Hand-over note, visit to a contract crop-spraying firm

They fly for farms all season, own the machines and pay for every repair. They want a folding electric multirotor spraying drone that flies a field by itself, follows the ground and sees obstacles. We would sell about 5,000 a year. It is a middle-priced machine: they compare purchase and repair bills, but won't accept lost days.

What they need:
- 20 L of liquid, 20 kg. The pilot must know how much is left.
- 0.12 h of hover with a full tank on one battery. Their chargers serve 52.2 V packs.
- Ready to fly but empty, no more than 40 kg, so that two people can lift it.
- It takes off from a 3 m by 3 m platform, rotors included.
- Packed, it stands on a 1.2 m by 0.8 m pallet in the van and is no more than 0.9 m high. One person packs it by hand, without tools.
- It must not start with anything left unlatched.
- Up to 14 L/min in all. Drops from 100 to 400 µm, changed in flight. A swath of about 5 m from 3 m above the crop.
- Landings on slopes with a full tank, when one side touches first and takes the whole weight.
- Pesticide, fertiliser, dust, 0 to 40 °C, and a hose-down every evening.
- Propellers and spray gear get knocked. The pilot must be able to change them at the field's edge with hand tools. Other repairs may wait for their workshop.

Our side: we assemble and test in house, have machining, printing, welding and sheet-metal shops, and buy from moulders, foundries, forges, extruders, composite and rubber firms, spring makers, board makers and the usual catalogues.

---

**Lifting 57 kg from a 3 m square**

I reckon 37.4 kg for the empty drone with its battery, so it takes off at 57.4 kg, or 563 N. For control in gusts I want about twice that in thrust.

Six rotors would keep flying after one failure. But in a 3 m square their discs can be only about 1 m across, 4.7 m² in all, and there are two more arms to buy and repair. Four discs of 1,270 mm give 5.1 m². I take four, but a lost rotor then means a lost drone. The firm would pay for it, and must still be asked whether it agrees. So that the drone hits nobody, the flight controller must fence its route and stop short of people, at a distance still to be worked out. Its sensors can miss someone in a tall crop, so the pilot must also keep the fenced ground, and that distance round it, clear. The open machine sweeps 2.69 by 2.60 m, with at least 65 mm between neighbouring discs in plan.

Each rotor gives 285 N at 2,440 rpm and 15 N m, so the four give 1,140 N, 2.0 times the weight. Hover needs 141 N each, at about 1,730 rpm and 7.5 N m. A direct-drive outrunner rated at 10 N m, with a 15 N m peak, covers both without gears. At 59 rpm/V, full thrust takes 41 V of back-EMF, so it may be out of reach of a nearly flat pack at 44 V. Hover needs only 29 V. The thrust left at 44 V must be worked out before release, and with it the voltage at which the drone turns home. Two 6902 bearings, each with a dynamic rating of some 4 kN, carry each shaft.

The pack holds 52.2 V × 22 Ah = 1,148 Wh. Four fifths of that last 0.122 h at the hover's 7.5 kW, and the rest is for landing. A pack of 15.5 Ah would be 2.8 kg lighter, but its 809 Wh would be gone after 0.116 h.

**Getting the arms onto a pallet**

Arms that fold down are ruled out: the rotors sit 610 mm from their hinges, and even a hinge 526 mm up would put them below the ground. Arms that fold sideways at one height would meet. So the side beams slope down 17° to the rear, with the front hinges at 526 mm and the rear ones at 390 mm. The rear arms fold forward first, and the front arms fold back above them. Each blade, 599 mm from bolt to tip, lies back over its own arm. Packed, the drone is about 890 mm long, 720 mm wide over the motor covers and 768 mm high at the front radome.

The fold axis is parallel to the rotor's, so thrust can't swing an arm open. The motor's reaction, up to 15 N m, does act about it, and I choose each rotor's direction so that this presses the arm onto its stop. An over-centre handle adds about 880 N at 69 mm from the pin, or 61 N m. A sprung catch holds the handle shut, and an inductive switch in each arm root sees the shut handle. With a lock open, no motor starts.

Thrust bends the arm instead: 285 N × 610 mm = 174 N m at the hinge. If the pin takes it alone, ears 48 mm apart between centres see 3.6 kN each, 57 MPa on an 8 mm pin in 8 mm of aluminium. The tube is carbon fibre, 42 mm outside and 39 mm inside. At the mouth of its socket the moment is 285 × 561 = 160 N m, and over 1,866 mm³ that gives 86 MPa. An aluminium tube of that size would weigh 327 g against 186 g.

The blades are moulded in PA6-CF30 round bronze inserts. They swing on shoulder screws, and centrifugal pull straightens them.

**Liquid without a rotating pump seal**

Pesticide and grit wear a shaft seal. Each of the two centrifugal pumps is therefore driven by magnets through a closed PP-GF30 shell, and only static O-rings seal it. The coupling holds 0.4 N m against the motor's 0.3 peak. At 9,000 rpm the 48 mm impeller's rim runs at 22.6 m/s. Half of ρu² is 2.6 bar. I reckon on 2 while spraying; the full pressure against a shut valve is to be tested.

Fixed nozzles tie drop size to flow. A spinning disc lets me set it by speed. At 12,000 rpm the 52 mm disc's rim runs at 33 m/s, and 3.5 L/min then takes 0.05 N m, the motor's rating. More liquid slows it and the drops grow. The two atomizers hang under the rear rotors, about 1.4 m apart, so that the wash carries the spray down and out.

The HDPE tank's barrel alone holds about 21 L, and the sump below and the shoulder behind add some 3 L. It is rotationally moulded, which keeps the wall even down into the sump. It rests on three 60 kg load cells that weigh what is left. No stop relieves them in a hard landing.

**Frame and processes**

Two die-cast A380 tubs join the sloping beams, and webs inside them lead each arm's moment from the fork to the beam. At 5,000 a year the dies pay, and they ask for tubs open on one side with draft. The beams are 6063-T6 extrusions with a lug in each corner for the end screws, and leads run inside them. Forks, arm roots, rotor bells and blade clamps are forged in 6061-T6 and machined only where they fit. Covers, brackets, volutes and impellers are injection-moulded. The flat deck and rear floor are laser-cut, so a moved hole needs no new tool.

Two bent hoops of 22 × 1.5 mm tube form the landing gear. With 57.4 kg on one side, each leg carries about 282 N. The rear foot stands 83 mm off its socket's mouth: 23 N m over 464 mm³ is 50 MPa, before any impact.

I buy the stators and magnet rings, speed controllers, battery, radar arrays with their scanners, vision module, camera, flow meter and electronics modules. The radar scanners (0.03 N m) and the camera's tilt motor (0.015 N m) turn only light loads, directly.

**Leads, hoses, assembly**

One 9 mm cable runs through each arm to its controller. A coil of slack inside the tube feeds the fold. The rear arms also carry a hose of 7 mm bore and the spray leads. A power board under the battery feeds the arms, with separate fuses for flight electronics, accessories, each pump and each side's spray gear.

The frame is bolted up first, then wired and given its landing gear. The battery bay follows with the power board, then the finished arms, the nose with its cable board, the tank and the propellers. A rubber hatch in the rear floor stays open until the arm leads are drawn in. The tank lifts out with its pumps.

A propeller comes off with four M4 screws. The atomizer's head unscrews by a hand collar, and rod and valve each have their own plug.

**Against the brief**

- 20 L, 20 kg: met. The weighing of what is left is to be tested.
- 0.12 h hover: 0.122 h at 57.4 kg, on four fifths of the pack. What is still to be added may weigh half a kilo at most, or the time falls below 0.12 h. Weight and power are estimates, so this is to be tested in a full-tank hover. The pack's 52.2 V is what their chargers serve.
- 40 kg empty: 37.4 kg, estimated piece by piece. I expect it to pass, but it must be weighed, with the latch switches and the larger disc motors in.
- 3 m platform: met, at 2.69 m.
- Pallet and height: met, at about 890 × 720 × 768 mm.
- Packing by hand: the locks need no tools; their forces are to be tested.
- Unlatched start: the four switches block it for the arm locks, to be tested. Missed for the battery's latches and the tank's cap, which nothing watches. Switches on both latches and the cap must join the start block. Their places, targets and leads have still to be worked out, and so have their inputs, since the cable board has no socket free.
- 14 L/min, drops and swath: to be tested. I expect 16 L/min from the pumps, but full disc speed, and so the finest drops, only up to 7 L/min in all. Beyond that they are missed, until the disc motors are rated at 0.13 N m, with rods, plugs and fuses to suit: 7 L/min through each disc takes 0.1 N m before any friction. At the same length, such a motor would be some 36 mm thick, and the rod's bore is 25 mm, so rod, head and collar have still to be worked out round it.
- Landing on one side: the leg tubes stand it statically, at 50 MPa against a yield of about 240 MPa for 6061-T6. The rear floor's bending, and impact on legs and load cells, are to be tested.
- Chemicals, heat and washing: to be tested. Boards are varnished and their sockets sealed. Two deck screws lie inside the gasket, so these have O-rings under their heads.
- Flying a field by itself, ground following and obstacles: a flight controller, an RTK receiver, two radars and a binocular module are fitted, to be tested.
- Field repairs: met for propellers, atomizers and their valves; to be tested for the pumps. A bent hoop is workshop work, since its socket screws are inside the frames.
- Purchase and repair bills: not shown. The machine and its spare parts must be costed at 5,000 a year before release.

My largest worry is the blades. In PA6-GF30 I estimate flutter at 2,450 to 2,750 rpm when the nylon is moist, against 2,440 at full thrust. That is hardly a margin, so they are of PA6-CF30, which is dearer. I take it to be about twice as stiff when moist, which would lift flutter by some 40%, to 3,450 rpm or more. That moist blades stay well clear of it is to be tested.

There is no shut-off valve at the sump, so a full tank must be emptied before the strainer comes out. Through the drain plug, 20 L of pesticide would run over the pilot's hands. A hand pump with a hose therefore comes in the box, and draws the liquid out through the filler. Only what the hose leaves in the sump comes out with the strainer, so the gloves stay on.

The model that follows doesn't have the switches on the battery's latches and the cap yet, nor the larger disc motors. Both must be in before I release it, and the fence's distance must be settled.

design.py (build123d, millimetres) builds the pieces and their assembly, and ends with product, the parts list, where each made piece names the folder of its shop programs. Its other words: bodies: what moves as one, the first standing still; joins: how the copies of a body hold; joints: a tree, each at 0 in the pose drawn; stops: copies that meet at the end of a range; followers: pushed along until they touch; springs: their two ends; cables: drawn only; order: each copy with the way it comes from, and how far; show: about six seconds of the product at work; limbs: a latch, tab or flap that bends as part of its piece; carries: the load of its use; yearly: how many are made in a year; spec: the ratings, loads, sizes and flows of such a product; drives: what moves each axis; tools: tool points with their payload; balances: it walks, flies, swims or balances. Part 1 of 5:

FILE: design.py
"""Folding four-rotor spraying drone, 20 L. The nose points to -y; the drone's left side is +x."""
import math
from collections import defaultdict, namedtuple
from contextlib import contextmanager
from functools import cache
from itertools import combinations

from build123d import *


# ---------------------------------------------------------------- sizes
# Arms: X runs out along the tube from the hinge, Z is parallel to the fold and rotor axes
HINGE = {"front": (190, -325, 526), "rear": (196, 316, 390)}
AIM = {"front": (-32, -7, 5), "rear": (37, 6.5, 1)}  # azimuth, rise and roll of the left arms
ARM_L, TUBE_D, TUBE_WALL, TUBE_START = 610, 42, 1.5, 5
COLLAR_X, CONTROLLER_X = 140, 405
FOLD = 123
PIN_Y, PIN_D, KNUCKLE_R, EAR_Z = 33, 8, 10, (20, 28)
FRICTION_T, HINGE_PLAY = 1, 0.08  # the friction plates slide in with this play, which the hinge pin's nut then takes up
KNUCKLE_Z = EAR_Z[0] - FRICTION_T - HINGE_PLAY / 2
FORK_BACK, FORK_FACE, FORK_Y, FORK_Z = -20, -11, (-43, 60), 30.5
FORK_BOLT_Y, FORK_BOLT_Z, NUT_STRIP = (-21, 49), 21, (10, 51, 5)
FORK_BOLTS = [(y, s * FORK_BOLT_Z) for y in FORK_BOLT_Y for s in (1, -1)]
WINDOW_D, DETECTOR_D, DETECTOR_L, DETECTOR_SUNK = 25, 4, 10, 0.4  # cable way, and lock detector with its face under the sleeve's surface
SLEEVE_D, SLEEVE_L, SOCKET_D, ROOT_PIN_X = 50, 49, 42.2, 30
LOCK_X, LOCK_Y, LINK_L, LINK_T, LINK_Z, LUG_Z, PIVOT_D = -3, -36, 38, 2.5, 12.2, 12.1, 5  # over-centre lock
CAM_R, CAM_THROW, CAM_PAST, CAM_Z, HUB_D, TOE_X = 7, 3, 20, 4.5, 8.4, 9
HANDLE_OPEN, LINK_OPEN = 90, 30
ANVIL_D, ANVIL_HEAD, ANVIL_TRAVEL, CATCH_BACK, CATCH_Y = 8, (14, 3), (-0.35, 1.2), 8, (-45, -27.5)
STACK_FREE, STACK_SQUEEZE, LOCK_PLAY, SHIM_T = 7.5, 1.35, 0.35, 0.5  # the pivots are drawn centred; under load they cross their play, and the springs lengthen by it
STACK_H = STACK_FREE - STACK_SQUEEZE - LOCK_PLAY
LEAF_T, LEAF_R, TOOTH_X, TOOTH_Y, TOOTH_DEPTH, LEAF_ROOT, LEAF_LIFT = 0.6, 2.4, 32, (-11, -3.3), 2, 6, 6  # safety catch, from the handle's pivot
WIRE_D, SPRING_R, SPRING_PITCH, SPRING_TURN, SPRING_TOP, SPRING_LEGS, SPRING_BEND, SPRING_TIP = 1, 5.25, 1.1, 1845, 11, (7.5, 5.25), 1.5, 2  # handle spring
# Motor pod and rotor: heights above the tube's axis
MOUNT_L, MOUNT_TOP, KEEL_Z, MOUNT_SIDE, POD_SIDE = 60, 40, -33, 25.2, 37
MOTOR_BOLT, POD_SCREW_X, KEEL_SCREW_X = (16, 29), 20, 5
STATOR_D, STATOR_BORE, STATOR_Z, STATOR_H = 100, 80, 49, 28
RING_D, RING_BORE, RING_TOP = 114, 108, 81
SHAFT_D, BEARING_D, BEARING_W, BEARING_Z = 15, 28, 7, (46, 70)  # 6902 bearings
SHAFT_END, CLIP_D, CLIP_T, SHAFT_HEAD = 42.5, 14.3, 1, (19, 3)  # groove for a DIN 471 circlip
DISH_Z, BELL_TOP, POST_D, POST_TOP, COVER_D, COVER_SCREW_R = 48.5, 86, 44, 105, 144, 31
CLAMP_T, CLAMP_POST, CLAMP_BOLT, BLADE_X = 5.5, 15, (10, 11), 36
BLADE_T, EYE_R, PROP_D, BLADE_FOLD, BLADE_STOW = 16, 19.5, 1270, 100, 86
STRAP_W, STRAP_GAP, ROOT_WEB = 4.2, 2, 3  # two straps round the blade's eye, on a web between them
BLADE_INSERT, BLADE_WASHER, BLADE_SPRING, INSERT_GROOVE = (12, 16, 16.2), (12.2, 24, 1.5), (13, 24, 0.8), (15, 3)  # bore, outside and height as fitted
NECK_X, ROOT_END, CONING, TIP_CURL = 40, 48, 2.2, 22  # the blade leaves its neck along the line of thrust and centrifugal pull, and curls up toward its tip
JAW_GAP = BLADE_SPRING[2] + 2 * BLADE_WASHER[2] + BLADE_INSERT[2]  # the length of the bush, on which the jaws are clamped solid
CLAMP_H = CLAMP_T + JAW_GAP / 2
BLADE_Z = POST_TOP + CLAMP_T + BLADE_SPRING[2] + BLADE_WASHER[2] + BLADE_INSERT[2] / 2
# Blade stations: distance from its bolt, leading edge, trailing edge, thickness, pitch angle
BLADE = [(12, 14, -14, 3.6, 0), (NECK_X, 17, -20, 6, 3), (75, 21, -27, 6, 12), (115, 25, -39, 6, 19), (155, 27, -45, 6, 20), (220, 27, -42, 6, 18),
         (300, 25, -37, 6, 15), (390, 22, -32, 6, 12), (480, 17, -27, 5.5, 10), (550, 9, -23, 4, 8), (PROP_D / 2 - BLADE_X, -5, -21, 2, 7)]
# Its section, full in front and thin behind against flutter: share of the chord, share of the thickness
AEROFOIL = [(0, 0), (0.04, 0.76), (0.15, 0.99), (0.33, 0.99), (0.52, 0.9), (0.7, 0.4), (0.85, 0.1), (1, 0)]
ROTOR_ANGLE = {("front", 1): 119, ("front", -1): 87, ("rear", 1): 62.5, ("rear", -1): 106}
BLADE_LAG = {("front", 1): -2.5, ("front", -1): -4, ("rear", 1): 2, ("rear", -1): 0}
SADDLE_TOP, CONTROLLER_SCREW, LAMP_WINDOW = 32, (47, 17), (40, 13, 25)
BAND_X, BAND_W, BAND_T, TONGUE_R, SADDLE_PEG = 60.5, 7, 0.6, TUBE_D / 2 + 2.5, 4  # bands round the tube and the saddle's tongues
# Frame
FRAME_WALL, FRONT_Z, REAR_Z, FRONT_WALL_Y, REAR_WALL_Y = 3, (488, 562.5), (345, 425), -380, 345
PAD_WALL, PAD_X, WEB_Y, WEB_T, WEB_SKEW, FRAME_R = 5, 104, 38, 5, {"front": -9, "rear": 4}, 1.5  # under forks and beams, and the web between the two
BEAM_START, BEAM_SLOPE, BEAM_L, BEAM_W, BEAM_H, BEAM_WALL, BEAM_LUG = (135, -250, 530), 17, 505, 30, 58, 1.5, 9
DECK_T, FLOOR_T, DECK_Z, DECK_GASKET = 2, 3, FRONT_Z[1] + 1, (3.5, 1.5)  # the deck lies on lands over the rim, and squeezes its gasket by a third
DECK_WINDOW, FLOOR_WINDOW, DRIVER_D = (-350, 85, 22), (285, 68, 53), 7  # middle y, half width and half length of the hatches; ways for a driver
HANGER_S, HOSE_UNDER = (275, 385), (12.5, 17)  # hose hangers along the beam; the hose inboard of their screws and under the beam
DECK_SCREWS = [(s * x, y) for x, y in ((40, -386), (112, -386), (180, -234), (55, -248)) for s in (1, -1)]
FLOOR_SCREWS = [(s * x, y) for x, y in ((135, 215), (200, 215), (203, 292), (100, 351)) for s in (1, -1)]
# Landing gear
LEG_D, LEG_WALL, BEND_R, HOOP_X, HOOP_LEAN, FOOT_T, FOOT_ARC = 22, 1.5, 60, 209, 6.5, 1.5, 28
STRAP_ARC, STRAP_T = 4, 0.3
FOOT_Y, RAKE, SKID_RISE, RAMP = {"front": -330, "rear": 365}, {"front": -13.5, "rear": 34}, 64, 30
LEG_TOP = {"front": FRONT_Z[0], "rear": REAR_Z[0] - FLOOR_T}
LEG_SEAT, LEG_SOCKET_L, LEG_BOLT_Z, LEG_SCREWS = 16, 62, 42, [(0, 20), (0, -20), (20, 0)]
BAR_D, BAR_WALL, BAR_Z, BAR_END, TEE_SKEW, TEE_SCREW_X, TEE_BOSS, TEE_PIN_Z = 14, 1.5, {"front": 305, "rear": 208}, 15, 5.85, 18, 14.5, 27
LAMP_DROP, LAMP_CLAMP_X, HANGER_X, HANGER_T, STEADY_X, RADAR_DROP = 15, 15, 94, 6, -36, 57
# Nose: corners of its facets, on the left side
NOSE_TOP, HUMP_TOP, NOSE_WALL, NOSE_BACK, NOSE_RIM, CHIN_BOTTOM = 596, 618, 2.5, -243, 486, 434
BEAK_FOOT, CREASE = (39, -417, 474), [(107, -372, NOSE_TOP), (82, -412, 561), (88, -400, NOSE_RIM)]
BEAK = [(58, -439, NOSE_TOP), (62, -446, 580), (37, -453, 541), BEAK_FOOT, *CREASE, (112, NOSE_BACK, NOSE_TOP), (112, NOSE_BACK, NOSE_RIM)]
CHEEKS = [*CREASE, (138, -398, 561), (161, -377, 540), (134, -390, NOSE_RIM), (153, -374, NOSE_RIM), (156, -345, NOSE_TOP), (170, NOSE_BACK, NOSE_TOP),
          (218, NOSE_BACK, 560), (204, NOSE_BACK, NOSE_RIM)]
HUMP = [(36, -412, HUMP_TOP), (62, -376, HUMP_TOP), (66, NOSE_BACK, HUMP_TOP), (70, -413, 588), (122, -341, 588), (126, NOSE_BACK, 588)]
CHIN = [(35, -414, 474), (87, -399, NOSE_RIM), (133, -389, NOSE_RIM), (148, -373, NOSE_RIM), (144, -320, NOSE_RIM), (17, -401, CHIN_BOTTOM), (24, -345, CHIN_BOTTOM),
        (104, -370, 456), (108, -323, 456), (30, -324, 439)]
NOSE_SCREWS = [(s * x, y) for x, y in ((121, -352), (145, -262)) for s in (1, -1)]
CHIN_SCREWS, GIMBAL_SCREWS, CAMERA_AT = [(75, -350), (-75, -350)], [(17, -368), (17, -356)], (0, -385, 457)
RADAR_Y, RADAR_D, RADAR_BASE_H, RADOME_H, RADAR_SCREW_R = -366, 90, {"front": 26, "rear": 30}, 124, 22
ANTENNA_AT, VISION_Y, VISION_SCREW_X = (138, -325), -426, 30
LINK_ANTENNA_X, NOSE_SOCKET_AT, COVER_TRAVEL = 40, (102, -362), 160
MODULE_X, MODULE_Y, MODULE_EAR = {"Radio module": -88, "Avionics module": 0, "Spray module": 88}, -285, 30
BOARD_T, CABLE_BOARD_AT, CABLE_BOARD, CABLE_BOARD_HOLE, CABLE_BOARD_POST = 1.6, (0, -344, 499), (190, 52), (90, 21), 46
POWER_BOARD_T, POWER_BOARD_AT, POWER_BOARD, POWER_BOARD_HOLE = 2, (0, -236, 401), (150, 110), (69, 20)
OUTLET_X, OUTLET_Y, INLET_Y, TRUNK_AT, FEED_AT, PUMPS_AT = (-57, -24, 24, 57), -42, 40, (-15.5, -24), (0, -23), (-55, 44)  # on the power board
INLET_POLE, OUTLET_POLE, PUMP_CORE = (19, 7), (6, 4), (2, 1.5)  # half spacing and hole of their posts and cores
SOCKET_PITCH, SOCKET_Y = 19, 19  # two rows on the cable board, from right to left
SOCKET_ROWS = {-1: ["right valve", "right atomizer", "lamp", "front radar", "vision", "rear radar", "camera", "left atomizer", "left valve"],
               1: ["right cell", "radio", "tank", "avionics", "trunk", "spray", "heel cell", "left cell", "feed"]}
# Battery bay and battery
BAY_SLOT, BAY_SLOT_DEPTH = (-294, -288, 421, 466), 1
BAY_Z, BAY_Y, BAY_X, BAY_WALL, BAY_EARS, WING_S = 390, (-300, -105), 104, 2.5, [(60, -309), (-60, -309)], (75, 125)
BATTERY_Y, BATTERY_Z, BATTERY = -170, 420, (200, 120, 265)
GUIDE_GAP, GUIDE_Z, GUIDE_SCREW_Z, TONGUE_T, LATCH_Z, BARB = 0.4, (475.8, 614), (481.5, 530), 4, 586, 1.9
FLARE, FLARE_Z, CHEEK_H, KEY_X, KEY_DEPTH, KEY_TOP, CATCH_RAMP = 6, 590, 18, 60, 10, 450, 25  # lead-in and keys of the battery
BLADE_POLES, GUIDE_PIN_X, INLET = (-27, -19, -11, 11, 19, 27), 35, (40, 10)  # battery connector
HOOD_X, HOOD_Y, HOOD_Z, HOOD_WALL = 79.5, (-268, -234, -165), (418, 452, 459), 2  # over the power board
# Tank
TANK_X, TANK_Y, TANK_TOP, TANK_R, TANK_WALL = 115, (-72, 212), 618, 12, 2.5
SUMP_Y, HEEL_Z, SHOULDER_Z, NECK_Y, NECK_D, NECK_TOP = -50, 441, 640, 190, 134, 681
WAIST_Z, WAIST_DEPTH, BASKET_H = (645, 656), 3.5, 85  # the neck's waist carries the filler basket
CAP_Z, CAP_BORE, GASKET_T, SQUEEZE, KNOB_H, VENT_R = 657, 140, 3, 1, 54, 52
CAP_LEAD, RIDGE_Z, RIDGE_ARC, RIDGE_H, CAP_LUG_AT, CAP_LUG_W, CAP_STOP = 12, 671.5, (22, 150), 2.5, 45, 18, 28  # two-start neck thread and its stops
LUG_UNDER, HANDLE_FOOT, HANDLE_SCREWS, CELL_Y, HEEL_CELL_Y = 506, 519, [(-27, 531), (-13, 552), (60, 559)], -38, 264
INSERT_D, INSERT_FLANGE, GAUGE_Y, GAUGE_EAR, METER_Z, METER_EAR = 6, 1.5, 25, 24, 346, 42
KEEPER_AT, KEEPER_T, KEEPER_PLAY, HEEL_Y, HEEL_SCREW_Z, PLATEN_T = (11, 7), 2.5, 1.2, 284, 462, 3  # loose keepers on the load cells
LUG_X, SIDE_PLAY, HEEL_PLAY, PLATEN_R, STEM_R = 136.5, 3, 4.8, 16.5, 5  # the tank may be 1% off its size and 30 K warm: 1.7 a side, 4.6 from lugs to heel
PORT_D, PORT_SPIGOT, DRAIN_D, DRAIN_AT = 25, (21, 17, 10), 12, (0, -20, 121)  # outlet and drain
# Pumps: Z runs outward from the tee, Y is up
PUMP_AT, TEE_L, TEE_SCREW, SPIGOT_D, SPIGOT_END_Z, PUMP_EAR_R = (0, -92, 162), 20, (23, 11), 26, 9, 37
VOLUTE_Z, CHAMBER_R, OUTLET_AT, CAN_END, PUMP_END = (34, 52), 27.4, (-12, 39, 41.5), 75, 110
FLANGE_T, CAN_PILOT, BACK_PILOT, MOTOR_PILOT, MAGNET_BORE = 4.5, (50.6, 54.6, 4.5), (45.2, 49.2, 3), (10, 2), 31.6  # pilots: bore, outside and length
HOSE_BARB = [(5.2, 0), (5.2, 11), (5.8, 11.3), (5.8, 12), (4.8, 18)]  # for a 10 mm hose, whose clip sits behind the bead
FILTER_OUT, FILTER_BORE, FILTER_SEAT, STRAINER_D, STRAINER_FOOT = 12, 20.6, 30, 15.5, 19
# Atomizers: Z runs down from the pod's keel
ROD_L, ROD_D, HEAD_D, HEAD_END, INLET_Z, DISC_D, DISC_Z = 140, (24, 30), 38, 178, 165, 52, 184
VALVE_X, VALVE_Z, SPINNER_SCREW_X, GLAND_D = 46, 74, 9, 7
ROD_SOCKET_Z, ROD_FLAT, VALVE_SOCKET_AT = 45, (11.2, 53, 4), (-19, 11, 16)  # flat for the socket: from the axis, length and wall
M8_NOSE, M8_SHANK, M8_PLUG = (11, 2, 9), 6.5, (14.5, 18)  # IEC 61076-2-104 connectors: flange, its height and the thread's end; outlet's height and reach
PUMP_HOSE, SPRAY_HOSE = (10, 14), (7, 10)  # bore and outside

# ---------------------------------------------------------------- features
CUT, TRIM = Mode.SUBTRACT, Mode.INTERSECT
UP, DOWN, OUT, IN, LEFT, RIGHT = (0, 0, 1), (0, 0, -1), (1, 0, 0), (-1, 0, 0), (0, 1, 0), (0, -1, 0)
SIDES = (1, -1)
PITCH = {2.5: 0.45, 3: 0.5, 4: 0.7, 5: 0.8, 6: 1.0, 8: 0.5, 14: 1.5, 26: 1.5}
Bore = namedtuple("Bore", "at along d depth kind", defaults=["plain"])  # kind: plain, tap or ream


def tan(degrees):
    return math.tan(math.radians(degrees))


def polar(r, degrees):
    return r * math.cos(math.radians(degrees)), r * math.sin(math.radians(degrees))


def circle_of(count, r, start=0):
    return [polar(r, start + 360 * k / count) for k in range(count)]


def corners(x, y):
    return [(x, y), (-x, y), (-x, -y), (x, -y)]


def oblong(x0, x1, y0, y1, r=0):
    return [(x0, y0, r), (x1, y0, r), (x1, y1, r), (x0, y1, r)]


def both_sides(half):
    """An outline that is symmetric about the X axis, from its corners at +Y."""
    return [*half, *[(p[0], -p[1], *p[2:]) for p in reversed(half)]]


def outline(points, inset=0.0):
    """The wire through corners (x, y) or (x, y, radius), drawn in by inset."""
    spots = [Vector(p[0], p[1]) for p in points]
    hand = math.copysign(1, sum(a.cross(b).Z for a, b in zip(spots, spots[1:] + spots[:1])))
    bends = []
    for k, p in enumerate(spots):
        a, b = (p - spots[k - 1]).normalized(), (spots[(k + 1) % len(spots)] - p).normalized()
        p = p + Vector(0, 0, hand).cross(a + b) * (inset / (1 + a.dot(b)))
        r = points[k][2] if len(points[k]) > 2 else 0
        r = r and max(r - inset * math.copysign(1, hand * a.cross(b).Z), 0.3)
        half = math.acos(a.dot(b)) / 2
        bends.append((p - a * r * math.tan(half), r and p + (b - a).normalized() * (r / math.cos(half) - r), p + b * r * math.tan(half), r))
    edges = []
    for before, (start, middle, end, r) in zip(bends[-1:] + bends, bends):
        if (start - before[2]).length > 1e-5:
            edges.append(Edge.make_line(before[2], start))
        if r:
            edges.append(Edge.make_three_point_arc(start, middle, end))
    return Wire(edges)


def prism(points, z0, z1, draft=0.0, on=Plane.XY, inset=0.0):
    """An outline at z0, extruded to z1; it narrows on the way by the draft angle."""
    first = on.offset(z0) * outline(points, inset)
    if not draft:
        return Solid.extrude(Face(first), on.z_dir * (z1 - z0))
    return Solid.make_loft([first, on.offset(z1) * outline(points, inset + abs(z1 - z0) * tan(draft))], ruled=True)


def lathed(profile, on=Plane.XY):
    """A profile of (r, z) corners, revolved about the plane's normal."""
    return on * Solid.revolve(Plane.XZ * Face(outline(profile)), 360, Axis.Z)


def peg(x, y, d, z0, z1, draft=0.0, on=Plane.XY):
    """A round of diameter d at z0, which narrows toward z1."""
    return on * Pos(x, y) * lathed([(0, z0), (d / 2, z0), (d / 2 - abs(z1 - z0) * tan(draft), z1), (0, z1)])


def faceted(facets, wall=0.0, openings=()):
    """The convex body inside facets (a point, the outward normal). With wall: the room in it, which runs out through the openings."""
    solid = Solid.make_box(2400, 2400, 2400, Plane((-1200, -1200, -1200)))
    for k, (point, normal) in enumerate([*facets, *openings]):
        inset = wall if k < len(facets) else -2 * bool(wall)
        solid = solid.split(Plane(Vector(point) - Vector(normal).normalized() * inset, z_dir=normal), Keep.BOTTOM)
    return solid


def paired(*facets):
    """Facets at +X, and their mirror images."""
    return [((s * p[0], p[1], p[2]), (s * n[0], n[1], n[2])) for p, n in (map(tuple, f) for f in facets) for s in (SIDES if abs(n[0]) > 1e-6 else (1,))]


def pad(points, z0, z1, draft=0.0, on=Plane.XY, inset=0.0, mode=Mode.ADD):
    add(prism(points, z0, z1, draft, on, inset), mode=mode)


def pocket(points, z0, z1, draft=0.0, on=Plane.XY, inset=0.0):
    pad(points, z0, z1, draft, on, inset, CUT)


def turn(profile, on=Plane.XY, mode=Mode.ADD):
    add(lathed(profile, on), mode=mode)


def bosses(spots, d, z0, z1, draft=0.0, on=Plane.XY, mode=Mode.ADD):
    add([peg(x, y, d, z0, z1, draft, on) for x, y in spots], mode=mode)


def holes(spots, d, z0, z1, draft=0.0, on=Plane.XY):
    bosses(spots, d, z0, z1, draft, on, CUT)


def drill(rows):
    """Drilled holes. A tapped one is drawn at its major diameter, and its pilot runs two pitches on."""
    tools = []
    for at, along, d, depth, kind in rows:
        r = d / 2
        if kind == "tap":
            pilot, end = r - PITCH[d] / 2, depth + 2 * PITCH[d]
            floor = [(pilot, depth), (pilot, end), (0, end + 0.6 * pilot)]
        else:
            floor = [(0, depth + 0.6 * r)]
        tools.append(lathed([(0, -0.2), (r, -0.2), (r, depth), *floor], Plane(at, z_dir=along)))
    add(tools, mode=CUT)


def bores(spots, z, along, d, depth, kind="plain", on=Location()):
    """Holes that start at height z of the frame `on`, up (1) or down (-1)."""
    return [Bore((on * Pos(x, y, z)).position, Plane(on).z_dir * along, d, depth, kind) for x, y in spots]


def seats(spots, z, on=Location(), flip=False):
    """Where screws bear, at height z of the frame `on`; their heads point up, or down if flipped."""
    return [on * Pos(x, y, z) * Rot(180 * flip, 0, 0) for x, y in spots]


def under(screws, skip, d, depth, kind="plain", frame=Location()):
    """The holes for those screws in a piece that lies at `frame`, `skip` under their heads."""
    return [hole for at in screws for hole in bores([(0, 0)], -skip, -1, d, depth, kind, frame.inverse() * at)]


def hull(half, keep):
    """The facets through corners at +X and their mirror images; `keep` picks them by their normal."""
    spots, facets = [(s * x, y, z) for x, y, z in half for s in SIDES], {}
    for a, b, c in combinations(spots, 3):
        u, v = [q - p for p, q in zip(a, b)], [q - p for p, q in zip(a, c)]
        n = [u[1] * v[2] - u[2] * v[1], u[2] * v[0] - u[0] * v[2], u[0] * v[1] - u[1] * v[0]]
        heights = [sum(k * (q - p) for k, p, q in zip(n, a, spot)) for spot in spots]
        if any(n) and (max(heights) <= 0 or min(heights) >= 0):
            normal = Vector(n).normalized() * (1 if max(heights) <= 0 else -1)
            facets[tuple(round(k, 4) + 0.0 for k in normal)] = (a, normal)
    return [facet for facet in facets.values() if keep(facet[1])]


def rounded_path(spots, radius):
    """Straights between the spots, joined by arcs."""
    spots, edges, start = [Vector(p) for p in spots], [], Vector(spots[0])
    for before, at, after in zip(spots, spots[1:], spots[2:]):
        a, b = (at - before).normalized(), (after - at).normalized()
        reach = radius * tan(a.get_angle(b) / 2)
        edges += [Edge.make_line(start, at - a * reach), Edge.make_tangent_arc(at - a * reach, a, start := at + b * reach)]
    return Wire([*edges, Edge.make_line(start, spots[-1])])


def hexagon(across_flats):
    return circle_of(6, across_flats / math.sqrt(3))


def ring(bore, outside, z0, z1):
    return [(bore / 2, z0), (outside / 2, z0), (outside / 2, z1), (bore / 2, z1)]


def ribs(count, points, z0, z1, draft, start=0, mode=Mode.ADD):
    """A polar pattern of one outline."""
    add([prism(points, z0, z1, draft, Plane.XY.rotated((0, 0, start + 360 * k / count))) for k in range(count)], mode=mode)


def handed(part, side, about=Plane.YZ):
    return part if side > 0 else part.mirror(about)


ACROSS = Plane((0, 0, 0), x_dir=OUT, z_dir=RIGHT)  # draws in (x, z); its heights run toward -y


# ---------------------------------------------------------------- where the links lie
ENDS = ("front", "rear")
ARMS = [(end, side) for end in ENDS for side in SIDES]
SIDE_NAME = {1: "left", -1: "right"}


def arm_frame(end, side):
    (x, y, z), (azimuth, rise, roll) = HINGE[end], AIM[end]
    return Pos(side * x, y, z) * Rot(0, 0, azimuth if side > 0 else 180 - azimuth) * Rot(0, -rise, 0) * Rot(side * roll, 0, 0)


def hand(end, side):
    """1 where the arm folds toward its own +Y; the other two hinges are the same pieces upside down."""
    return side if end == "front" else -side


def spin(end, side):
    """1 where the rotor turns anticlockwise, seen from above. Its reaction then adds to the yaw from its cant, and presses the arm onto its stop."""
    return hand(end, side)


def hinge_frame(end, side):
    return arm_frame(end, side) * Rot(0 if hand(end, side) > 0 else 180, 0, 0)


def fork_frame(end, side):
    """Z is the arm's direction."""
    return hinge_frame(end, side) * Plane.YZ.location


def beam_frame(side):
    """Z runs down the beam to the rear, Y through its underside."""
    return Pos(side * BEAM_START[0], *BEAM_START[1:]) * Rot(-90 - BEAM_SLOPE, 0, 0)


def beam_face(side, up):
    """On the beam's top (1) or underside (-1): Z points away from it, Y along it to the rear."""
    return beam_frame(side) * Rot(90, 0, 0) * Rot(0, 90 - 90 * up, 0) * Pos(0, 0, BEAM_H / 2)


def flank(side, x):
    """An upright plane at x on that side, drawn in (side * y, z); its heights run outward."""
    return Plane((side * x, 0, 0), x_dir=(0, side, 0), z_dir=(side, 0, 0)).location


def hoop_plane(side):
    """The plane of a landing hoop, drawn in (y, height above its feet)."""
    up = Vector(-side * tan(HOOP_LEAN), 0, 1).normalized()
    return Plane((side * HOOP_X, 0, LEG_D / 2 + FOOT_T), x_dir=LEFT, z_dir=Vector(LEFT).cross(up))


def leg(end, side, z):
    """The point of a leg's centre line at height z, and the direction up that leg."""
    plane, out = hoop_plane(side), math.copysign(1, RAKE[end])
    dy, dv = polar(BEND_R, abs(RAKE[end]))
    start = plane.from_local_coords((FOOT_Y[end] + out * dy, BEND_R + dv))
    up = (plane.y_dir - plane.x_dir * tan(RAKE[end])).normalized()
    return start + up * ((z - start.Z) / up.Z), up


def leg_lean(end):
    return leg(end, 1, 0)[1].get_angle(Vector(UP))


def socket_frame(end, side):
    """Z runs down the leg from the frame's underside."""
    at, up = leg(end, side, LEG_TOP[end])
    return Plane(at, x_dir=up * up.Z - Vector(UP), z_dir=-up).location


def flange_frame(end):
    """In a leg socket: its mounting face, with Z toward the frame."""
    return Rot(0, leg_lean(end), 0) * Rot(180, 0, 0)


def tee_frame(end, side):
    """X runs up the leg, Z inward."""
    at, up = leg(end, side, BAR_Z[end])
    inward = Vector(-side, 0, 0)
    return Plane(at, x_dir=up, z_dir=inward - up * up.dot(inward)).location


def bar_frame(end):
    """Z runs along the crossbar to the left, Y is up."""
    return Pos(0, leg(end, 1, BAR_Z[end])[0].Y, BAR_Z[end]) * Plane.YZ.location


def pump_frame(side):
    return Pos(PUMP_AT) * flank(side, 0)


LUGS = corners((BEAM_W - BEAM_LUG) / 2, (BEAM_H - BEAM_LUG) / 2)
TEE_SOCKET = Rot(0, TEE_SKEW, 0)
BAR_CLAMPS = {"front": [LAMP_CLAMP_X, -LAMP_CLAMP_X], "rear": [STEADY_X]}
CORNER_SCREWS = [(410, -LUGS[0][1]), (465, LUGS[0][1])]  # along and across the beam


def fork_bolts(end, side):
    return seats(FORK_BOLTS, FORK_FACE, fork_frame(end, side))


def beam_screws(end, side):
    return seats(LUGS, -PAD_WALL, beam_frame(side), True) if end == "front" else seats(LUGS, BEAM_L + PAD_WALL, beam_frame(side))


def leg_screws(end, side):
    return seats(LEG_SCREWS, FRAME_WALL if end == "front" else FLOOR_T, socket_frame(end, side) * flange_frame(end))


def leg_bolt(end, side):
    return socket_frame(end, side) * Pos(0, 0, LEG_BOLT_Z) * Rot(90 * side * (1 if end == "front" else -1), 0, 0)


def tee_screws(end, side):
    return seats([(s * TEE_SCREW_X, 0) for s in SIDES], -LEG_D / 2, tee_frame(end, side), True)


def wing_screws(side):
    return seats([(side * LUGS[0][0], s) for s in WING_S], 4, beam_face(side, -1))


def hanger_frames(side):
    """On the screws of the hose hangers; X points inward, Z away from the beam."""
    return [beam_face(side, -1) * Pos(-side * LUGS[0][0], s) * Rot(0, 0, 90 - 90 * side) for s in HANGER_S]


def cell_frame(side):
    return Pos(side * BEAM_START[0], CELL_Y, BEAM_START[2] + BEAM_H / 2 / math.cos(math.radians(BEAM_SLOPE)) - (CELL_Y - BEAM_START[1]) * tan(BEAM_SLOPE))


CELL_SCREWS = seats([(s * LUGS[0][0], 58) for s in SIDES], 8, Rot(-BEAM_SLOPE, 0, 0))


def guide_frame(side):
    return Pos(0, BATTERY_Y, 0) * flank(side, BATTERY[0] / 2 + GUIDE_GAP)


GUIDE_DEPTH = BEAM_START[0] - BEAM_W / 2 - BATTERY[0] / 2 - GUIDE_GAP
GUIDE_SCREWS = seats([(0, z) for z in GUIDE_SCREW_Z], GUIDE_DEPTH - 3, flip=True)


def corner_screws(side):
    return [beam_frame(side) * Pos(side * (BEAM_W / 2 + 3), across, along) * Rot(0, 90 * side, 0) for along, across in CORNER_SCREWS]


# ---------------------------------------------------------------- frame
def frame_facets(end):
    """Each end frame is a tub whose leaning walls are the pads for two hinge forks and the two beams."""
    fork, beam = Plane(fork_frame(end, 1)).offset(FORK_BACK), Plane(beam_frame(1))
    if end == "front":
        (floor, rim), lean = FRONT_Z, -tan(2)
        walls = {"end": ((0, FRONT_WALL_Y, rim), (0, -1, lean)), "side": ((208, 0, rim), (1, 0, lean)), "beam": (beam.origin, beam.z_dir), "floor": ((0, 0, floor), DOWN)}
    else:
        (rim, floor), lean = REAR_Z, tan(2)
        walls = {"end": ((0, REAR_WALL_Y, rim), (0, 1, lean)), "side": ((219, 0, rim), (1, 0, lean)), "beam": (beam.offset(BEAM_L).origin, -beam.z_dir), "floor": ((0, 0, floor), UP)}
    return {"fork": (fork.origin, fork.z_dir), **walls}, ((0, 0, rim), -Vector(walls["floor"][1]))


def frame_body(end, wall=0.0):
    walls, rim = frame_facets(end)
    return faceted(paired(*walls.values()), wall, [rim])


def frame_rooms(end):
    """The main room, its thin-walled middle, and a pocket outside each web. The web carries the arm's moment from the fork's ears to the beam."""
    walls, (rim, opening) = frame_facets(end)
    shifted = lambda facet, by: (Vector(facet[0]) - Vector(facet[1]).normalized() * by, facet[1])
    thin = {name: shifted(facet, FRAME_WALL) for name, facet in walls.items()}
    thick = {**thin, **{name: shifted(walls[name], PAD_WALL) for name in ("fork", "beam")}}
    fork, draft = Plane(fork_frame(end, 1)), opening * -tan(1)
    across, at = Vector(fork.x_dir.X, fork.x_dir.Y).normalized().rotate(Axis.Z, WEB_SKEW[end]), fork.from_local_coords((WEB_Y, 0, FORK_BACK))
    web = [shifted((at, across * way + draft), WEB_T / 2) for way in SIDES]
    room = lambda facets: faceted(facets, FRAME_R, [(rim, opening)]).offset_3d([], FRAME_R, kind=Kind.ARC)
    corner = room([*{**thin, "fork": thick["fork"]}.values(), web[1]])
    middle = room(paired(thin["beam"], shifted(thin["floor"], 2), ((PAD_X, 0, rim[2]), Vector(OUT) + 2 * draft), shifted((thin["beam"][0], 2 * draft - Vector(0, opening.Z)), -35)))
    return [room(paired(*thick.values(), web[0])), middle, corner, corner.mirror(Plane.YZ)]


def deep_lugs(end):
    """These screws of a beam are driven through the frame's far wall."""
    return [(x, y) for x, y in LUGS if (y > 0) == (end == "front")]


def pad_bores(end):
    rows, depth = [], PAD_WALL + 1
    for side in SIDES:
        rows += under(fork_bolts(end, side), FORK_FACE - FORK_BACK, 5.5, depth)
        rows += bores([(0, 0)], FORK_BACK, -1, WINDOW_D, depth, on=fork_frame(end, side))
        start, way = (0, -1) if end == "front" else (BEAM_L, 1)
        rows += bores(LUGS, start, way, 5.5, depth, on=beam_frame(side)) + bores([(0, 0)], start, way, WINDOW_D, depth, on=beam_frame(side))
        rows += bores(deep_lugs(end), start + way * 138, -way, DRIVER_D, 52, on=beam_frame(side))
    return rows


CABLE_BOARD_HOLES = [*corners(*CABLE_BOARD_HOLE), *[(s * CABLE_BOARD_POST, 0) for s in SIDES]]
CABLE_BOARD_SCREWS = [(x, CABLE_BOARD_AT[1] + y) for x, y in CABLE_BOARD_HOLES]
RISERS = [(x, -284) for x in (-72, -30, 0, 30, 72)]  # cable ways from the battery bay
ARM_CABLE, TRUNK_LEADS = [(0, 0, 9)], {"trunk": (0, -4.5, 4), "feed": (3.5, 2.2, 6), "tank": (-4.2, 2.5, 4)}  # in their seals: place and diameter
GIMBAL_WAY, LAMP_WAY = (106, -345), (-122, -305)
DRAINS = [(s * x, y) for x, y in ((115, -280), (187, -267.5)) for s in SIDES]  # of the main room and the corner pockets, outside the battery bay
FRONT_FRAME_BORES = [
    *pad_bores("front"), *[hole for side in SIDES for hole in under(leg_screws("front", side), 0, 4.5, 4.5)],
    *bores(RISERS, FRONT_Z[0], 1, 18, 4.5), *bores([GIMBAL_WAY, LAMP_WAY], FRONT_Z[0], 1, 10, 4.5), *bores(GIMBAL_SCREWS, FRONT_Z[0], 1, 3.4, 4.5),
    *bores(CABLE_BOARD_SCREWS, CABLE_BOARD_AT[2], -1, 3, 7.5, "tap"), *bores([*BAY_EARS, *CHIN_SCREWS], FRONT_Z[0], 1, 4, 9.5, "tap"),
    *bores(DECK_SCREWS, DECK_Z, -1, 4, 9.5, "tap"), *bores(DRAINS, FRONT_Z[0], 1, 4, 4.5)]


def driver_ribs():
    """Where the driver's way crosses the slanted fork wall, a rib on each face gives the hole a blunt edge"""
    x, y = max(deep_lugs("front"))
    face, way = Plane(fork_frame("front", 1)).offset(FORK_BACK), Plane(beam_frame(1) * Pos(x, y))
    middle, ribs = face.offset(-PAD_WALL / 2).origin, []
    for out, wall, (low, high) in ((1, face, (532, FRONT_Z[1])), (-1, face.offset(-PAD_WALL), (FRONT_Z[0] + 1, 547))):
        at = Axis(way.origin, way.z_dir).intersect(wall)
        rib = faceted([(at, (0, -out, -out * tan(13))), (at + Vector(4.5 * out, 0, 0), (out, 0, -out * tan(1))), (middle, face.z_dir * -out), ((0, 0, low), DOWN), ((0, 0, high), UP)])
        ribs += [rib, rib.mirror(Plane.YZ)]
    return ribs


def make_front_frame(machined=True):
    floor, rim = FRONT_Z
    with BuildPart() as part:
        add(frame_body("front"))
        for x, y in DECK_SCREWS[:-2]:
            pad(oblong(x - 6.5, x + 6.5, y - 6, y + 9, 3) if y < -300 else oblong(x - 6.5, x + 6.5, y - 12, y + 6, 3), rim, rim - 7, 2)
        add(frame_rooms("front"), mode=CUT)
        add([peg(x, y, 9, rim, floor + 10, -1.5) & frame_body("front", FRAME_WALL / 2) for x, y in DECK_SCREWS[-2:]])  # inside the leaning rear wall
        add(driver_ribs())
        bosses(DECK_SCREWS, 8, rim, DECK_Z, 3)
        bosses(CABLE_BOARD_SCREWS, 8, floor + 2, CABLE_BOARD_AT[2], 3)
        bosses([*BAY_EARS, *CHIN_SCREWS], 9, floor + 2, floor + 8, 3)
        if machined:
            drill(FRONT_FRAME_BORES)
    return part.part


HEEL_CELL_SCREWS = [(s * 20, HEEL_CELL_Y) for s in SIDES]
HEEL_CELL_WAY = (45, 288)
REAR_FRAME_BORES = [*pad_bores("rear"), *bores(FLOOR_SCREWS, REAR_Z[0], 1, 4, 8.5, "tap"), *bores(HEEL_CELL_SCREWS, REAR_Z[1], -1, 4, 9.5, "tap"),
                    *bores([HEEL_CELL_WAY], REAR_Z[1], -1, 10, 4.5)]


def make_rear_frame(machined=True):
    rim, roof = REAR_Z
    with BuildPart() as part:
        add(frame_body("rear"))
        for x, y in FLOOR_SCREWS:
            inward = 90 if y < 250 else -90 if y > REAR_WALL_Y else -90 - math.copysign(90 - AIM["rear"][0], x)
            pad(oblong(-6, 11, -6.5, 6.5, 3), rim, rim + 7, 2, Plane(Pos(x, y) * Rot(0, 0, inward)))
        add(frame_rooms("rear"), mode=CUT)
        bosses(HEEL_CELL_SCREWS, 9, roof - 2, roof - 8, 3)
        if machined:
            drill(REAR_FRAME_BORES)
    return part.part


def beam_section():
    """Outside and void of the extrusion; the screws go into a lug in each corner."""
    w, h, x, y = BEAM_W / 2 - BEAM_WALL, BEAM_H / 2 - BEAM_WALL, BEAM_W / 2 - BEAM_LUG, BEAM_H / 2 - BEAM_LUG
    quarter = [(w, y, 1), (x, y, 2), (x, h, 1)]
    return oblong(-BEAM_W / 2, BEAM_W / 2, -BEAM_H / 2, BEAM_H / 2, 2), both_sides([*quarter, *[(-a, b, r) for a, b, r in reversed(quarter)]])


def cell_way(side):
    """Where a load cell's lead enters the beam."""
    return cell_frame(side) * Rot(-BEAM_SLOPE, 0, 0) * Pos(0, 90)


def beam_bores(side):
    frame = beam_frame(side)
    return [*bores(LUGS, 0, 1, 5, 16.5, "tap"), *bores(LUGS, BEAM_L, -1, 5, 16.5, "tap"), *under(wing_screws(side), 4, 4, 10.5, "tap", frame),
            *under([cell_frame(side) * at for at in CELL_SCREWS], 8, 4, 10.5, "tap", frame), *under(corner_screws(side), 3, 4, 10.5, "tap", frame),
            *under([guide_frame(side) * at for at in GUIDE_SCREWS], 3, 3, 10, "tap", frame),
            *under(hanger_frames(side), 0, 4, 10.5, "tap", frame), *under([cell_way(side)], 0, 10, 3, frame=frame)]


def make_side_beam(side):
    outside, void = beam_section()
    with BuildPart() as part:
        pad(outside, 0, BEAM_L)
        pocket(void, -1, BEAM_L + 1)
        drill(beam_bores(side))
    return part.part


def across_centre(half):
    """An outline that is symmetric about the Y axis, from its corners at +X."""
    return [*half, *[(-p[0], *p[1:]) for p in reversed(half)]]


# Deck and floor close the two frames
RIM = [(136, FRONT_WALL_Y), (208, -265), (208, -240)]
DECK = across_centre([(119, -392, 5), (124, FRONT_WALL_Y, 5), (*RIM[0], 5), (*RIM[1], 5), (208, -227, 5), (168, -227, 5), (162, RIM[2][1], 5)])
STANDOFF_D, CLINCH_D = 7.1, 4.2
DECK_WINDOWS, FLOOR_WINDOWS = [[oblong(-w, w, y - h, y + h, 8)] for y, w, h in (DECK_WINDOW, FLOOR_WINDOW)]
MODULE_SCREWS = [(x, MODULE_Y + s * MODULE_EAR) for x in MODULE_X.values() for s in SIDES]
DECK_HOLES = [*[(*at, 4.5) for at in DECK_SCREWS], *[(*at, STANDOFF_D) for at in NOSE_SCREWS], *[(*at, CLINCH_D) for at in MODULE_SCREWS],
              *[(s * NOSE_SOCKET_AT[0], NOSE_SOCKET_AT[1], 8.2) for s in SIDES]]
FLOOR = across_centre([(121, 221, 4), (126, 208, 4), (210, 208, 6), (220, 222, 6), (220, 274, 6), (194, 321, 6), (140, 358, 6)])
HOSE_WAY, LEAD_WAY = (85, 272), (128, 300)
FLOOR_HOLES = [*[(*at, 4.5) for at in FLOOR_SCREWS], *[(at.position.X, at.position.Y, 4.5) for side in SIDES for at in leg_screws("rear", side)],
               *[(s * HOSE_WAY[0], HOSE_WAY[1], 18) for s in SIDES], (*LEAD_WAY, 10)]


def make_plate(edge, thickness, rounds, windows=()):
    with BuildPart() as part:
        pad(edge, 0, thickness)
        for window in windows:
            pocket(window, -1, thickness + 1)
        for x, y, d in rounds:
            holes([(x, y)], d, -1, thickness + 1)
    return part.part


def make_deck():
    return make_plate(DECK, DECK_T, DECK_HOLES, DECK_WINDOWS)


def make_deck_gasket():
    """Stuck along the front frame's rim"""
    wide, thick = DECK_GASKET
    with BuildPart() as part:
        pad(across_centre(RIM), 0, thick)
        pocket(across_centre(RIM), -1, thick + 1, inset=wide)
    return part.part


def make_rear_floor():
    return make_plate(FLOOR, FLOOR_T, FLOOR_HOLES, FLOOR_WINDOWS)


# Where the modules' leads pass the deck's hatch; each port is a round hole for its lead
DECK_PORTS = {"radio": (-58, -337, 4), "video": (-70, -337, 2), "avionics": (-19, -337, 5), "spray": (72, -337, 4)}


def make_hatch(window, sheet, ports=()):
    """A rubber lid whose skirt is pressed into a plate's window, with a bead behind the plate; z = 0 is under its flange"""
    y, w, h = window
    edge = oblong(-w, w, -h, h, 8)
    with BuildPart() as part:
        pad(edge, 0, 2, inset=-4)
        pad(edge, 0, -sheet, inset=-0.2)
        pad(edge, -sheet, -sheet - 2.5, 20, inset=-0.6)
        pocket(edge, 0, -sheet - 3, inset=2.4)
        for u, v, d in ports:
            holes([(u, v - y)], d, -1, 3)
    return part.part


def make_deck_hatch():
    return make_hatch(DECK_WINDOW, DECK_T, DECK_PORTS.values())


def make_floor_hatch():
    return make_hatch(FLOOR_WINDOW, FLOOR_T)


def make_hose_hanger():
    (x, z), d = HOSE_UNDER, SPRAY_HOSE[1]
    with BuildPart() as part:
        pad(oblong(-4.5, x + 2, -5, 5, 2), 0, 3)
        pad(oblong(x - 1.5, x + 1.5, 2, z - 4), -5, 5, on=ACROSS)
        bosses([(x, z)], d + 4, -5, 5, on=ACROSS)
        holes([(x, z)], d + 0.2, -6, 6, on=ACROSS)
        pocket(oblong(x, x + d, z - 3.5, z + 3.5), -6, 6, on=ACROSS)
        holes([(0, 0)], 4.3, -1, 4)
    return part.part


CORNER = [(108, 456, 12), (220, 422, 12), (214, 362, 16), (196, 322, 18), (150, 330, 20), (104, 392, 16)]
CORNER_X, CORNER_DEPTH = BEAM_START[0] + BEAM_W / 2, 15
CORNER_EYE = (172, 352)


def corner_room():
    return prism(CORNER, CORNER_X - 1, CORNER_X + CORNER_DEPTH - 2.5, 20, Plane.YZ, 2.3)


def corner_wells():
    spots = [(at.position.Y, at.position.Z) for at in corner_screws(1)]
    return [*[peg(y, z, 8.2, CORNER_X + 3, CORNER_X + 16, -1, Plane.YZ) for y, z in spots], peg(*CORNER_EYE, 20, CORNER_X + 2.5, CORNER_X + 16, -10, Plane.YZ)]


def make_corner_cover(side):
    """Guards the hose where it turns under the rear frame."""
    spots = [(at.position.Y, at.position.Z) for at in corner_screws(1)]
    with BuildPart() as part:
        pad(CORNER, CORNER_X, CORNER_X + CORNER_DEPTH, 20, Plane.YZ)
        add(corner_room(), mode=CUT)
        bosses(spots, 12, CORNER_X, CORNER_X + CORNER_DEPTH - 1, -1, Plane.YZ)
        bosses([CORNER_EYE], 24, CORNER_X, CORNER_X + CORNER_DEPTH - 1, -10, Plane.YZ)
        add(corner_wells(), mode=CUT)
        holes(spots, 4.5, CORNER_X - 1, CORNER_X + 4, on=Plane.YZ)
    return handed(part.part, side)


# ---------------------------------------------------------------- landing gear
def hoop_moves():
    """Straights and bends from the top of the front leg to the top of the rear one; a positive bend turns up and back."""
    sine, cosine = math.sin(math.radians(RAMP)), math.cos(math.radians(RAMP))
    ramp = (SKID_RISE - 2 * BEND_R * (1 - cosine)) / sine
    skid = FOOT_Y["rear"] - FOOT_Y["front"] - 2 * (2 * BEND_R * sine + ramp * cosine)
    legs = {end: (hoop_plane(1).to_local_coords(leg(end, 1, LEG_TOP[end])[0]).Y - BEND_R - polar(BEND_R, abs(RAKE[end]))[1]) / math.cos(math.radians(RAKE[end])) - LEG_SEAT
            for end in ENDS}
    return [(legs["front"], 90 - RAKE["front"] + RAMP), (ramp, -RAMP), (skid, -RAMP), (ramp, 90 + RAKE["rear"] + RAMP), (legs["rear"], 0)]


def hoop_start(side):
    at, up = leg("front", side, LEG_TOP["front"])
    return at - up * LEG_SEAT, -up


def hoop_bores(side):
    return [hole for end in ENDS for hole in (*under([leg_bolt(end, side)], -LEG_D / 2, 4.2, LEG_D + 1), *under(tee_screws(end, side), 0, 3.2, LEG_D + 1))]

def make_landing_hoop(side):
    (at, way), normal, path = hoop_start(side), hoop_plane(side).z_dir, []
    mouth = Plane(at, z_dir=way)
    for straight, bend in hoop_moves():
        path.append(Edge.make_line(at, at := at + way * straight))
        if bend:
            centre = at + normal.cross(way) * math.copysign(BEND_R, bend)
            middle, end = [centre + (at - centre).rotate(Axis((0, 0, 0), normal), a) for a in (bend / 2, bend)]
            path.append(Edge.make_three_point_arc(at, middle, end))
            at, way = end, way.rotate(Axis((0, 0, 0), normal), bend)
    with BuildPart() as part:
        with BuildSketch(mouth):
            Circle(LEG_D / 2)
            Circle(LEG_D / 2 - LEG_WALL, mode=CUT)
        sweep(path=Wire(path))
        drill(hoop_bores(side))
    return part.part


STRAP_PLANE = Plane.XZ.rotated((0, 0, (FOOT_ARC - STRAP_ARC) / 2))


def make_foot():
    """Half a rubber sleeve under each bend, grooved for its strap; the bend's centre is the origin."""
    with BuildPart() as part:
        with BuildSketch(Plane.XZ):
            with Locations((BEND_R, 0)):
                Circle(LEG_D / 2 + FOOT_T)
                Circle(LEG_D / 2, mode=CUT)
                Rectangle(LEG_D, 2 * LEG_D, align=(Align.MAX, Align.CENTER), mode=CUT)
        revolve(axis=Axis.Z, revolution_arc=FOOT_ARC)
        with BuildSketch(STRAP_PLANE):
            with Locations((BEND_R, 0)):
                Circle(LEG_D)
                Circle(LEG_D / 2 + FOOT_T - STRAP_T - 0.1, mode=CUT)
        revolve(axis=Axis.Z, revolution_arc=STRAP_ARC, mode=CUT)
    return part.part


def make_foot_strap():
    """A steel tie round the tube and its foot, with its lock on top."""
    outer = LEG_D / 2 + FOOT_T - 0.1
    with BuildPart() as part:
        with BuildSketch(STRAP_PLANE):
            with Locations((BEND_R, 0)):
                Ellipse(LEG_D / 2 + STRAP_T, outer)
                Rectangle(LEG_D, 2 * LEG_D, align=(Align.MIN, Align.CENTER), mode=CUT)
                Rectangle(LEG_D / 2 + 3.5, 7, align=(Align.MAX, Align.CENTER))
                Circle(LEG_D / 2, mode=CUT)
        revolve(axis=Axis.Z, revolution_arc=STRAP_ARC)
        with BuildSketch(STRAP_PLANE):
            with Locations((BEND_R, 0)):
                Circle(outer)
                Circle(outer - STRAP_T, mode=CUT)
                Rectangle(LEG_D, 2 * LEG_D, align=(Align.MAX, Align.CENTER), mode=CUT)
        revolve(axis=Axis.Z, revolution_arc=STRAP_ARC)
    return part.part


TIE_Z, TIE_REACH, BAR_TIE_X, BAR_TIE_REACH = 408, LEG_D / 2 + 2, -80, BAR_D / 2 + 3


def make_cable_tie(d, reach):
    """Round a tube and the lead that runs along it."""
    with BuildPart() as part:
        bosses([(0, 0)], d + 2.4, 0, 4.8)
        pad(both_sides([(reach + 3.4, 2, 1.5), polar(d / 2 + 1, 48)]), 0, 4.8)
        pad(oblong(-3, 3, d / 2, d / 2 + 4.5, 1), -1, 5.8)
        holes([(0, 0)], d, -2, 7)
        holes([(reach, 0)], 4.2, -2, 7)
    return part.part


def socket_bores(end):
    return [*bores([(0, 0)], LEG_SOCKET_L, -1, LEG_D + 0.1, LEG_SOCKET_L - LEG_SEAT), *bores(LEG_SCREWS, 0, -1, 4, 9.5, "tap", flange_frame(end)),
            Bore((0, 15, LEG_BOLT_Z), RIGHT, 4.2, 31)]


def make_leg_socket(end, machined=True):
    face = Plane(flange_frame(end))
    with BuildPart() as part:
        bosses([(0, 0)], 56, -25, 35, 3)
        split(bisect_by=face.offset(-8), keep=Keep.TOP)
        bosses([(0, 0)], 32, -15, LEG_SOCKET_L, 1.5)
        split(bisect_by=face, keep=Keep.BOTTOM)
        if machined:
            drill(socket_bores(end))
    return part.part


def bar_half(end):
    return leg(end, 1, BAR_Z[end])[0].X - BAR_END


TEE_PIN = TEE_SOCKET * Pos(0, 10, TEE_PIN_Z) * Rot(-90, 0, 0)


def bar_bores(end):
    """Cross holes for the bolts of the tees and of what hangs on the bar."""
    spots = [*BAR_CLAMPS[end], *([HANGER_X - 22] if end == "rear" else [])]
    tees = under([tee_frame(end, side) * TEE_PIN for side in SIDES], 10 - BAR_D / 2, 3.2, BAR_D + 1, frame=bar_frame(end))
    return [*[Bore((BAR_D / 2, 0, z), IN, 3.2, BAR_D + 1) for z in spots], *tees]


def make_crossbar(end):
    with BuildPart() as part:
        turn(ring(BAR_D - 2 * BAR_WALL, BAR_D, -bar_half(end), bar_half(end)))
        drill(bar_bores(end))
    return part.part


TEE_BORES = [*bores([(s * TEE_SCREW_X, 0) for s in SIDES], TEE_BOSS, -1, 3.4, 5), *under([TEE_PIN], 0, 3.2, 21)]


def tee_groove():
    return peg(0, 0, LEG_D, -40, 40, on=Plane.YZ)


def make_crossbar_tee(machined=True):
    socket = Plane(TEE_SOCKET)
    with BuildPart() as part:
        bosses([(0, 0)], LEG_D + 6, -30, 30, on=Plane.YZ)
        pad(oblong(-25, 25, -20, 20), -4, 20, 2, socket, mode=TRIM)
        bosses([(0, 0)], 20.6, 5, 36, 0.75, socket)
        bosses([(s * TEE_SCREW_X, 0) for s in SIDES], 11, 8, TEE_BOSS, 14)
        split(bisect_by=Plane.XY, keep=Keep.TOP)
        add(tee_groove(), mode=CUT)
        holes([(0, 0)], BAR_D + 0.25, BAR_END - 0.2, 37, -0.6, socket)
        if machined:
            drill(TEE_BORES)
    return part.part


CLAMP_PIN = Pos(-10, 0, 0) * Rot(0, -90, 0)
LAMP_SCREW = Pos(-15, -LAMP_DROP + 3.5, 0) * Rot(-90, 0, 0)
BAR_CLAMP_BORES = [*under([CLAMP_PIN], 0, 3.2, 21), *under([LAMP_SCREW], 0, 3.4, 4.5)]


def make_bar_clamp(machined=True):
    """An eye on the crossbar, with a flat foot for the lamp or the rear radome."""
    top = -LAMP_DROP + 3.5
    foot = [(-20, -LAMP_DROP), (9, -LAMP_DROP), (9, top), (3, top), (3, -8), (-3, -8), (-3, top), (-20, top)]
    with BuildPart() as part:
        for way in SIDES:
            bosses([(0, 0)], 20, 0, 7 * way, 0.6)
            pad(foot, 0, 7 * way)
        for way in SIDES:
            holes([(0, 0)], BAR_D + 0.05, 0, 8 * way, -0.6)
        if machined:
            drill(BAR_CLAMP_BORES)
    return part.part


RADAR_SCREWS = [polar(RADAR_SCREW_R, a) for a in (60, 120, 240, 300)]
HANGER_PIN = Pos(10.35, RADAR_DROP, 22) * Rot(0, 90, 0)
HANGER_BORES = under([HANGER_PIN], 0, 3.2, 22)


def make_radar_hanger(machined=True):
    """Carries the rear radar under its crossbar; the radar stands on z = 0."""
    plate = across_centre([(34, -34, 30), (34, 18, 30), (12, RADAR_DROP + 12, 11)])
    with BuildPart() as part:
        pad(plate, 0, -HANGER_T, 2)
        bosses([(0, RADAR_DROP)], 21.4, 0, 30, 1)
        holes([(0, RADAR_DROP)], BAR_D + 0.05, 13, 31, -0.6)
        holes([(0, RADAR_DROP)], BAR_D + 0.05, 13, -HANGER_T - 1, -0.6)
        holes(RADAR_SCREWS, 4.5, 1, -HANGER_T - 1, -1)
        holes([(0, 0)], 9, 1, -HANGER_T - 1, -1)
        if machined:
            drill(HANGER_BORES)
    return part.part


def make_lamp():
    """Twelve-lens work light; z = 0 is its top."""
    with BuildPart() as part:
        pad(oblong(-28, 28, -36, 0, 7), -12, 22, on=ACROSS)
        chamfer(part.faces().sort_by(Axis.Y)[0].edges(), 2)
        holes([(x, z) for x in range(-20, 21, 8) for z in (-13, -23)], 5.5, 23, 20.5, 25, ACROSS)
        for x in range(-20, 21, 8):
            pocket(oblong(x - 1.5, x + 1.5, -37, -5), -13, -5, on=ACROSS)
        holes([(x, -15) for x in BAR_CLAMPS["front"]], 3, 1, -7)
    return part.part


# ---------------------------------------------------------------- nose
NOSE_FACETS = [hull(shape, lambda n: n.Z > -0.7 and n.Y < 0.9) for shape in (BEAK, CHEEKS, HUMP)]
CHIN_FACETS = hull(CHIN, lambda n: n.Z < -0.01)


def seam(drop=0.0):
    """All under the seam between nose cover and lower housing, which dips at the camera."""
    dip = [(BEAK_FOOT[0], BEAK_FOOT[2] - drop), (CREASE[2][0], NOSE_RIM - drop)]
    return prism(across_centre([*dip, (400, NOSE_RIM - drop), (400, 300)]), 100, 600, on=ACROSS)


def nose_bodies(wall=0.0):
    """Beak, cheeks, and the hump that carries the radar."""
    return [faceted(facets, wall, [((0, NOSE_BACK, 0), LEFT), ((0, 0, z), DOWN)]) for facets, z in zip(NOSE_FACETS, (470, 470, HUMP[-1][2]))]


def nose_openings():
    """Under the seam, and round the hinge forks."""
    return [seam(), prism(oblong(-400, 400, -371, 0), 300, DECK_Z + DECK_T + 1)]


NOSE_BORES = [*bores(NOSE_SCREWS, NOSE_TOP, -1, 4.5, 3), *bores([(x, RADAR_Y + y) for x, y in RADAR_SCREWS], HUMP_TOP, -1, 4.5, 3),
              *bores([(0, RADAR_Y)], HUMP_TOP, -1, 9, 3), *bores([(0, VISION_Y)], NOSE_TOP, -1, 9, 3),
              *bores([(s * VISION_SCREW_X, VISION_Y) for s in SIDES], NOSE_TOP, -1, 3.4, 3), *bores([(s * ANTENNA_AT[0], ANTENNA_AT[1]) for s in SIDES], NOSE_TOP, -1, 10.2, 3)]


NOSE_DRAW, GATE_LAND = 15, 2.5  # it leaves its mould forward and this many degrees up


def make_nose_cover(machined=True):
    with BuildPart() as part:
        for body in nose_bodies():
            add(body)
        for room in (*nose_bodies(NOSE_WALL), *nose_openings()):
            add(room, mode=CUT)
        land = [(NOSE_BACK - GATE_LAND, HUMP_TOP), (NOSE_BACK, HUMP_TOP - GATE_LAND * tan(NOSE_DRAW)), (NOSE_BACK, HUMP_TOP)]
        pocket(land, -80, 80, on=Plane.YZ)  # where the gate is trimmed
        if machined:
            drill(NOSE_BORES)
    return part.part


def chin_body(wall=0.0):
    return faceted(CHIN_FACETS, wall, [((0, 0, FRONT_Z[0]), UP)])


def chin_wells():
    return [peg(x, y, 8.4, FRONT_Z[0] - 3, 430, -1) for x, y in CHIN_SCREWS]


def camera_slot():
    """Open to the front and below: the camera looks from 15 degrees up to straight down."""
    return prism(across_centre([(13, 428), (26, 466, 3)]), 372, 440, -1, ACROSS)


def make_lower_housing():
    with BuildPart() as part:
        add(chin_body())
        add(chin_body(NOSE_WALL), mode=CUT)
        add(seam(0.3), mode=TRIM)
        add([peg(x, y, 12.6, FRONT_Z[0], 430, -1) & chin_body(NOSE_WALL / 2) for x, y in CHIN_SCREWS])
        add(chin_wells(), mode=CUT)
        holes(CHIN_SCREWS, 4.5, FRONT_Z[0] - 4, FRONT_Z[0] + 1)
        add(camera_slot(), mode=CUT)
    return part.part


def make_gimbal_stator():
    """The fixed half of the one-axis camera gimbal, about the camera's centre"""
    top = FRONT_Z[0] - CAMERA_AT[2]
    with BuildPart() as part:
        turn([(2.05, 8), (9, 8), (9, 16), (0, 16), (0, 14), (2.05, 14)], Plane.YZ)
        pad([(-5, -5), (5, -5), (34, top - 7), (34, top), (12, top), (-5, 5)], 14, 20, on=Plane.YZ)
        holes([(x, y - CAMERA_AT[1]) for x, y in GIMBAL_SCREWS], 3, top + 1, top - 6)
    return part.part


def gimbal_shaft(d=4):
    """A D-shaft."""
    return peg(0, 0, d, 1, 13.9, on=Plane.YZ) - prism(oblong(-3, 3, 1.5, 3), 0, 7.6, on=Plane.YZ)


def make_gimbal_rotor():
    with BuildPart() as part:
        add(gimbal_shaft())
    return part.part


def make_camera():
    with BuildPart() as part:
        pad(oblong(-7.5, 7.5, -7, 7, 2), -8, 8)
        bosses([(0, 0)], 12, 6, 12, on=ACROSS)
        add(gimbal_shaft(3.96), mode=CUT)
    return part.part


def make_vision_module():
    """Forward binocular pair."""
    with BuildPart() as part:
        pad(across_centre([(60, 0), (60, 15), (53, 22)]), -12, 12, on=ACROSS)
        chamfer(part.faces().sort_by(Axis.Y)[0].edges(), 1.5)
        holes([(s * 48, 10) for s in SIDES], 13, 13, 9.5, 25, ACROSS)
        pocket(oblong(-34, 34, 5, 17, 2), 13, 10.5, on=ACROSS)
        holes([(s * VISION_SCREW_X, 0) for s in SIDES], 3, -1, 7)
    return part.part
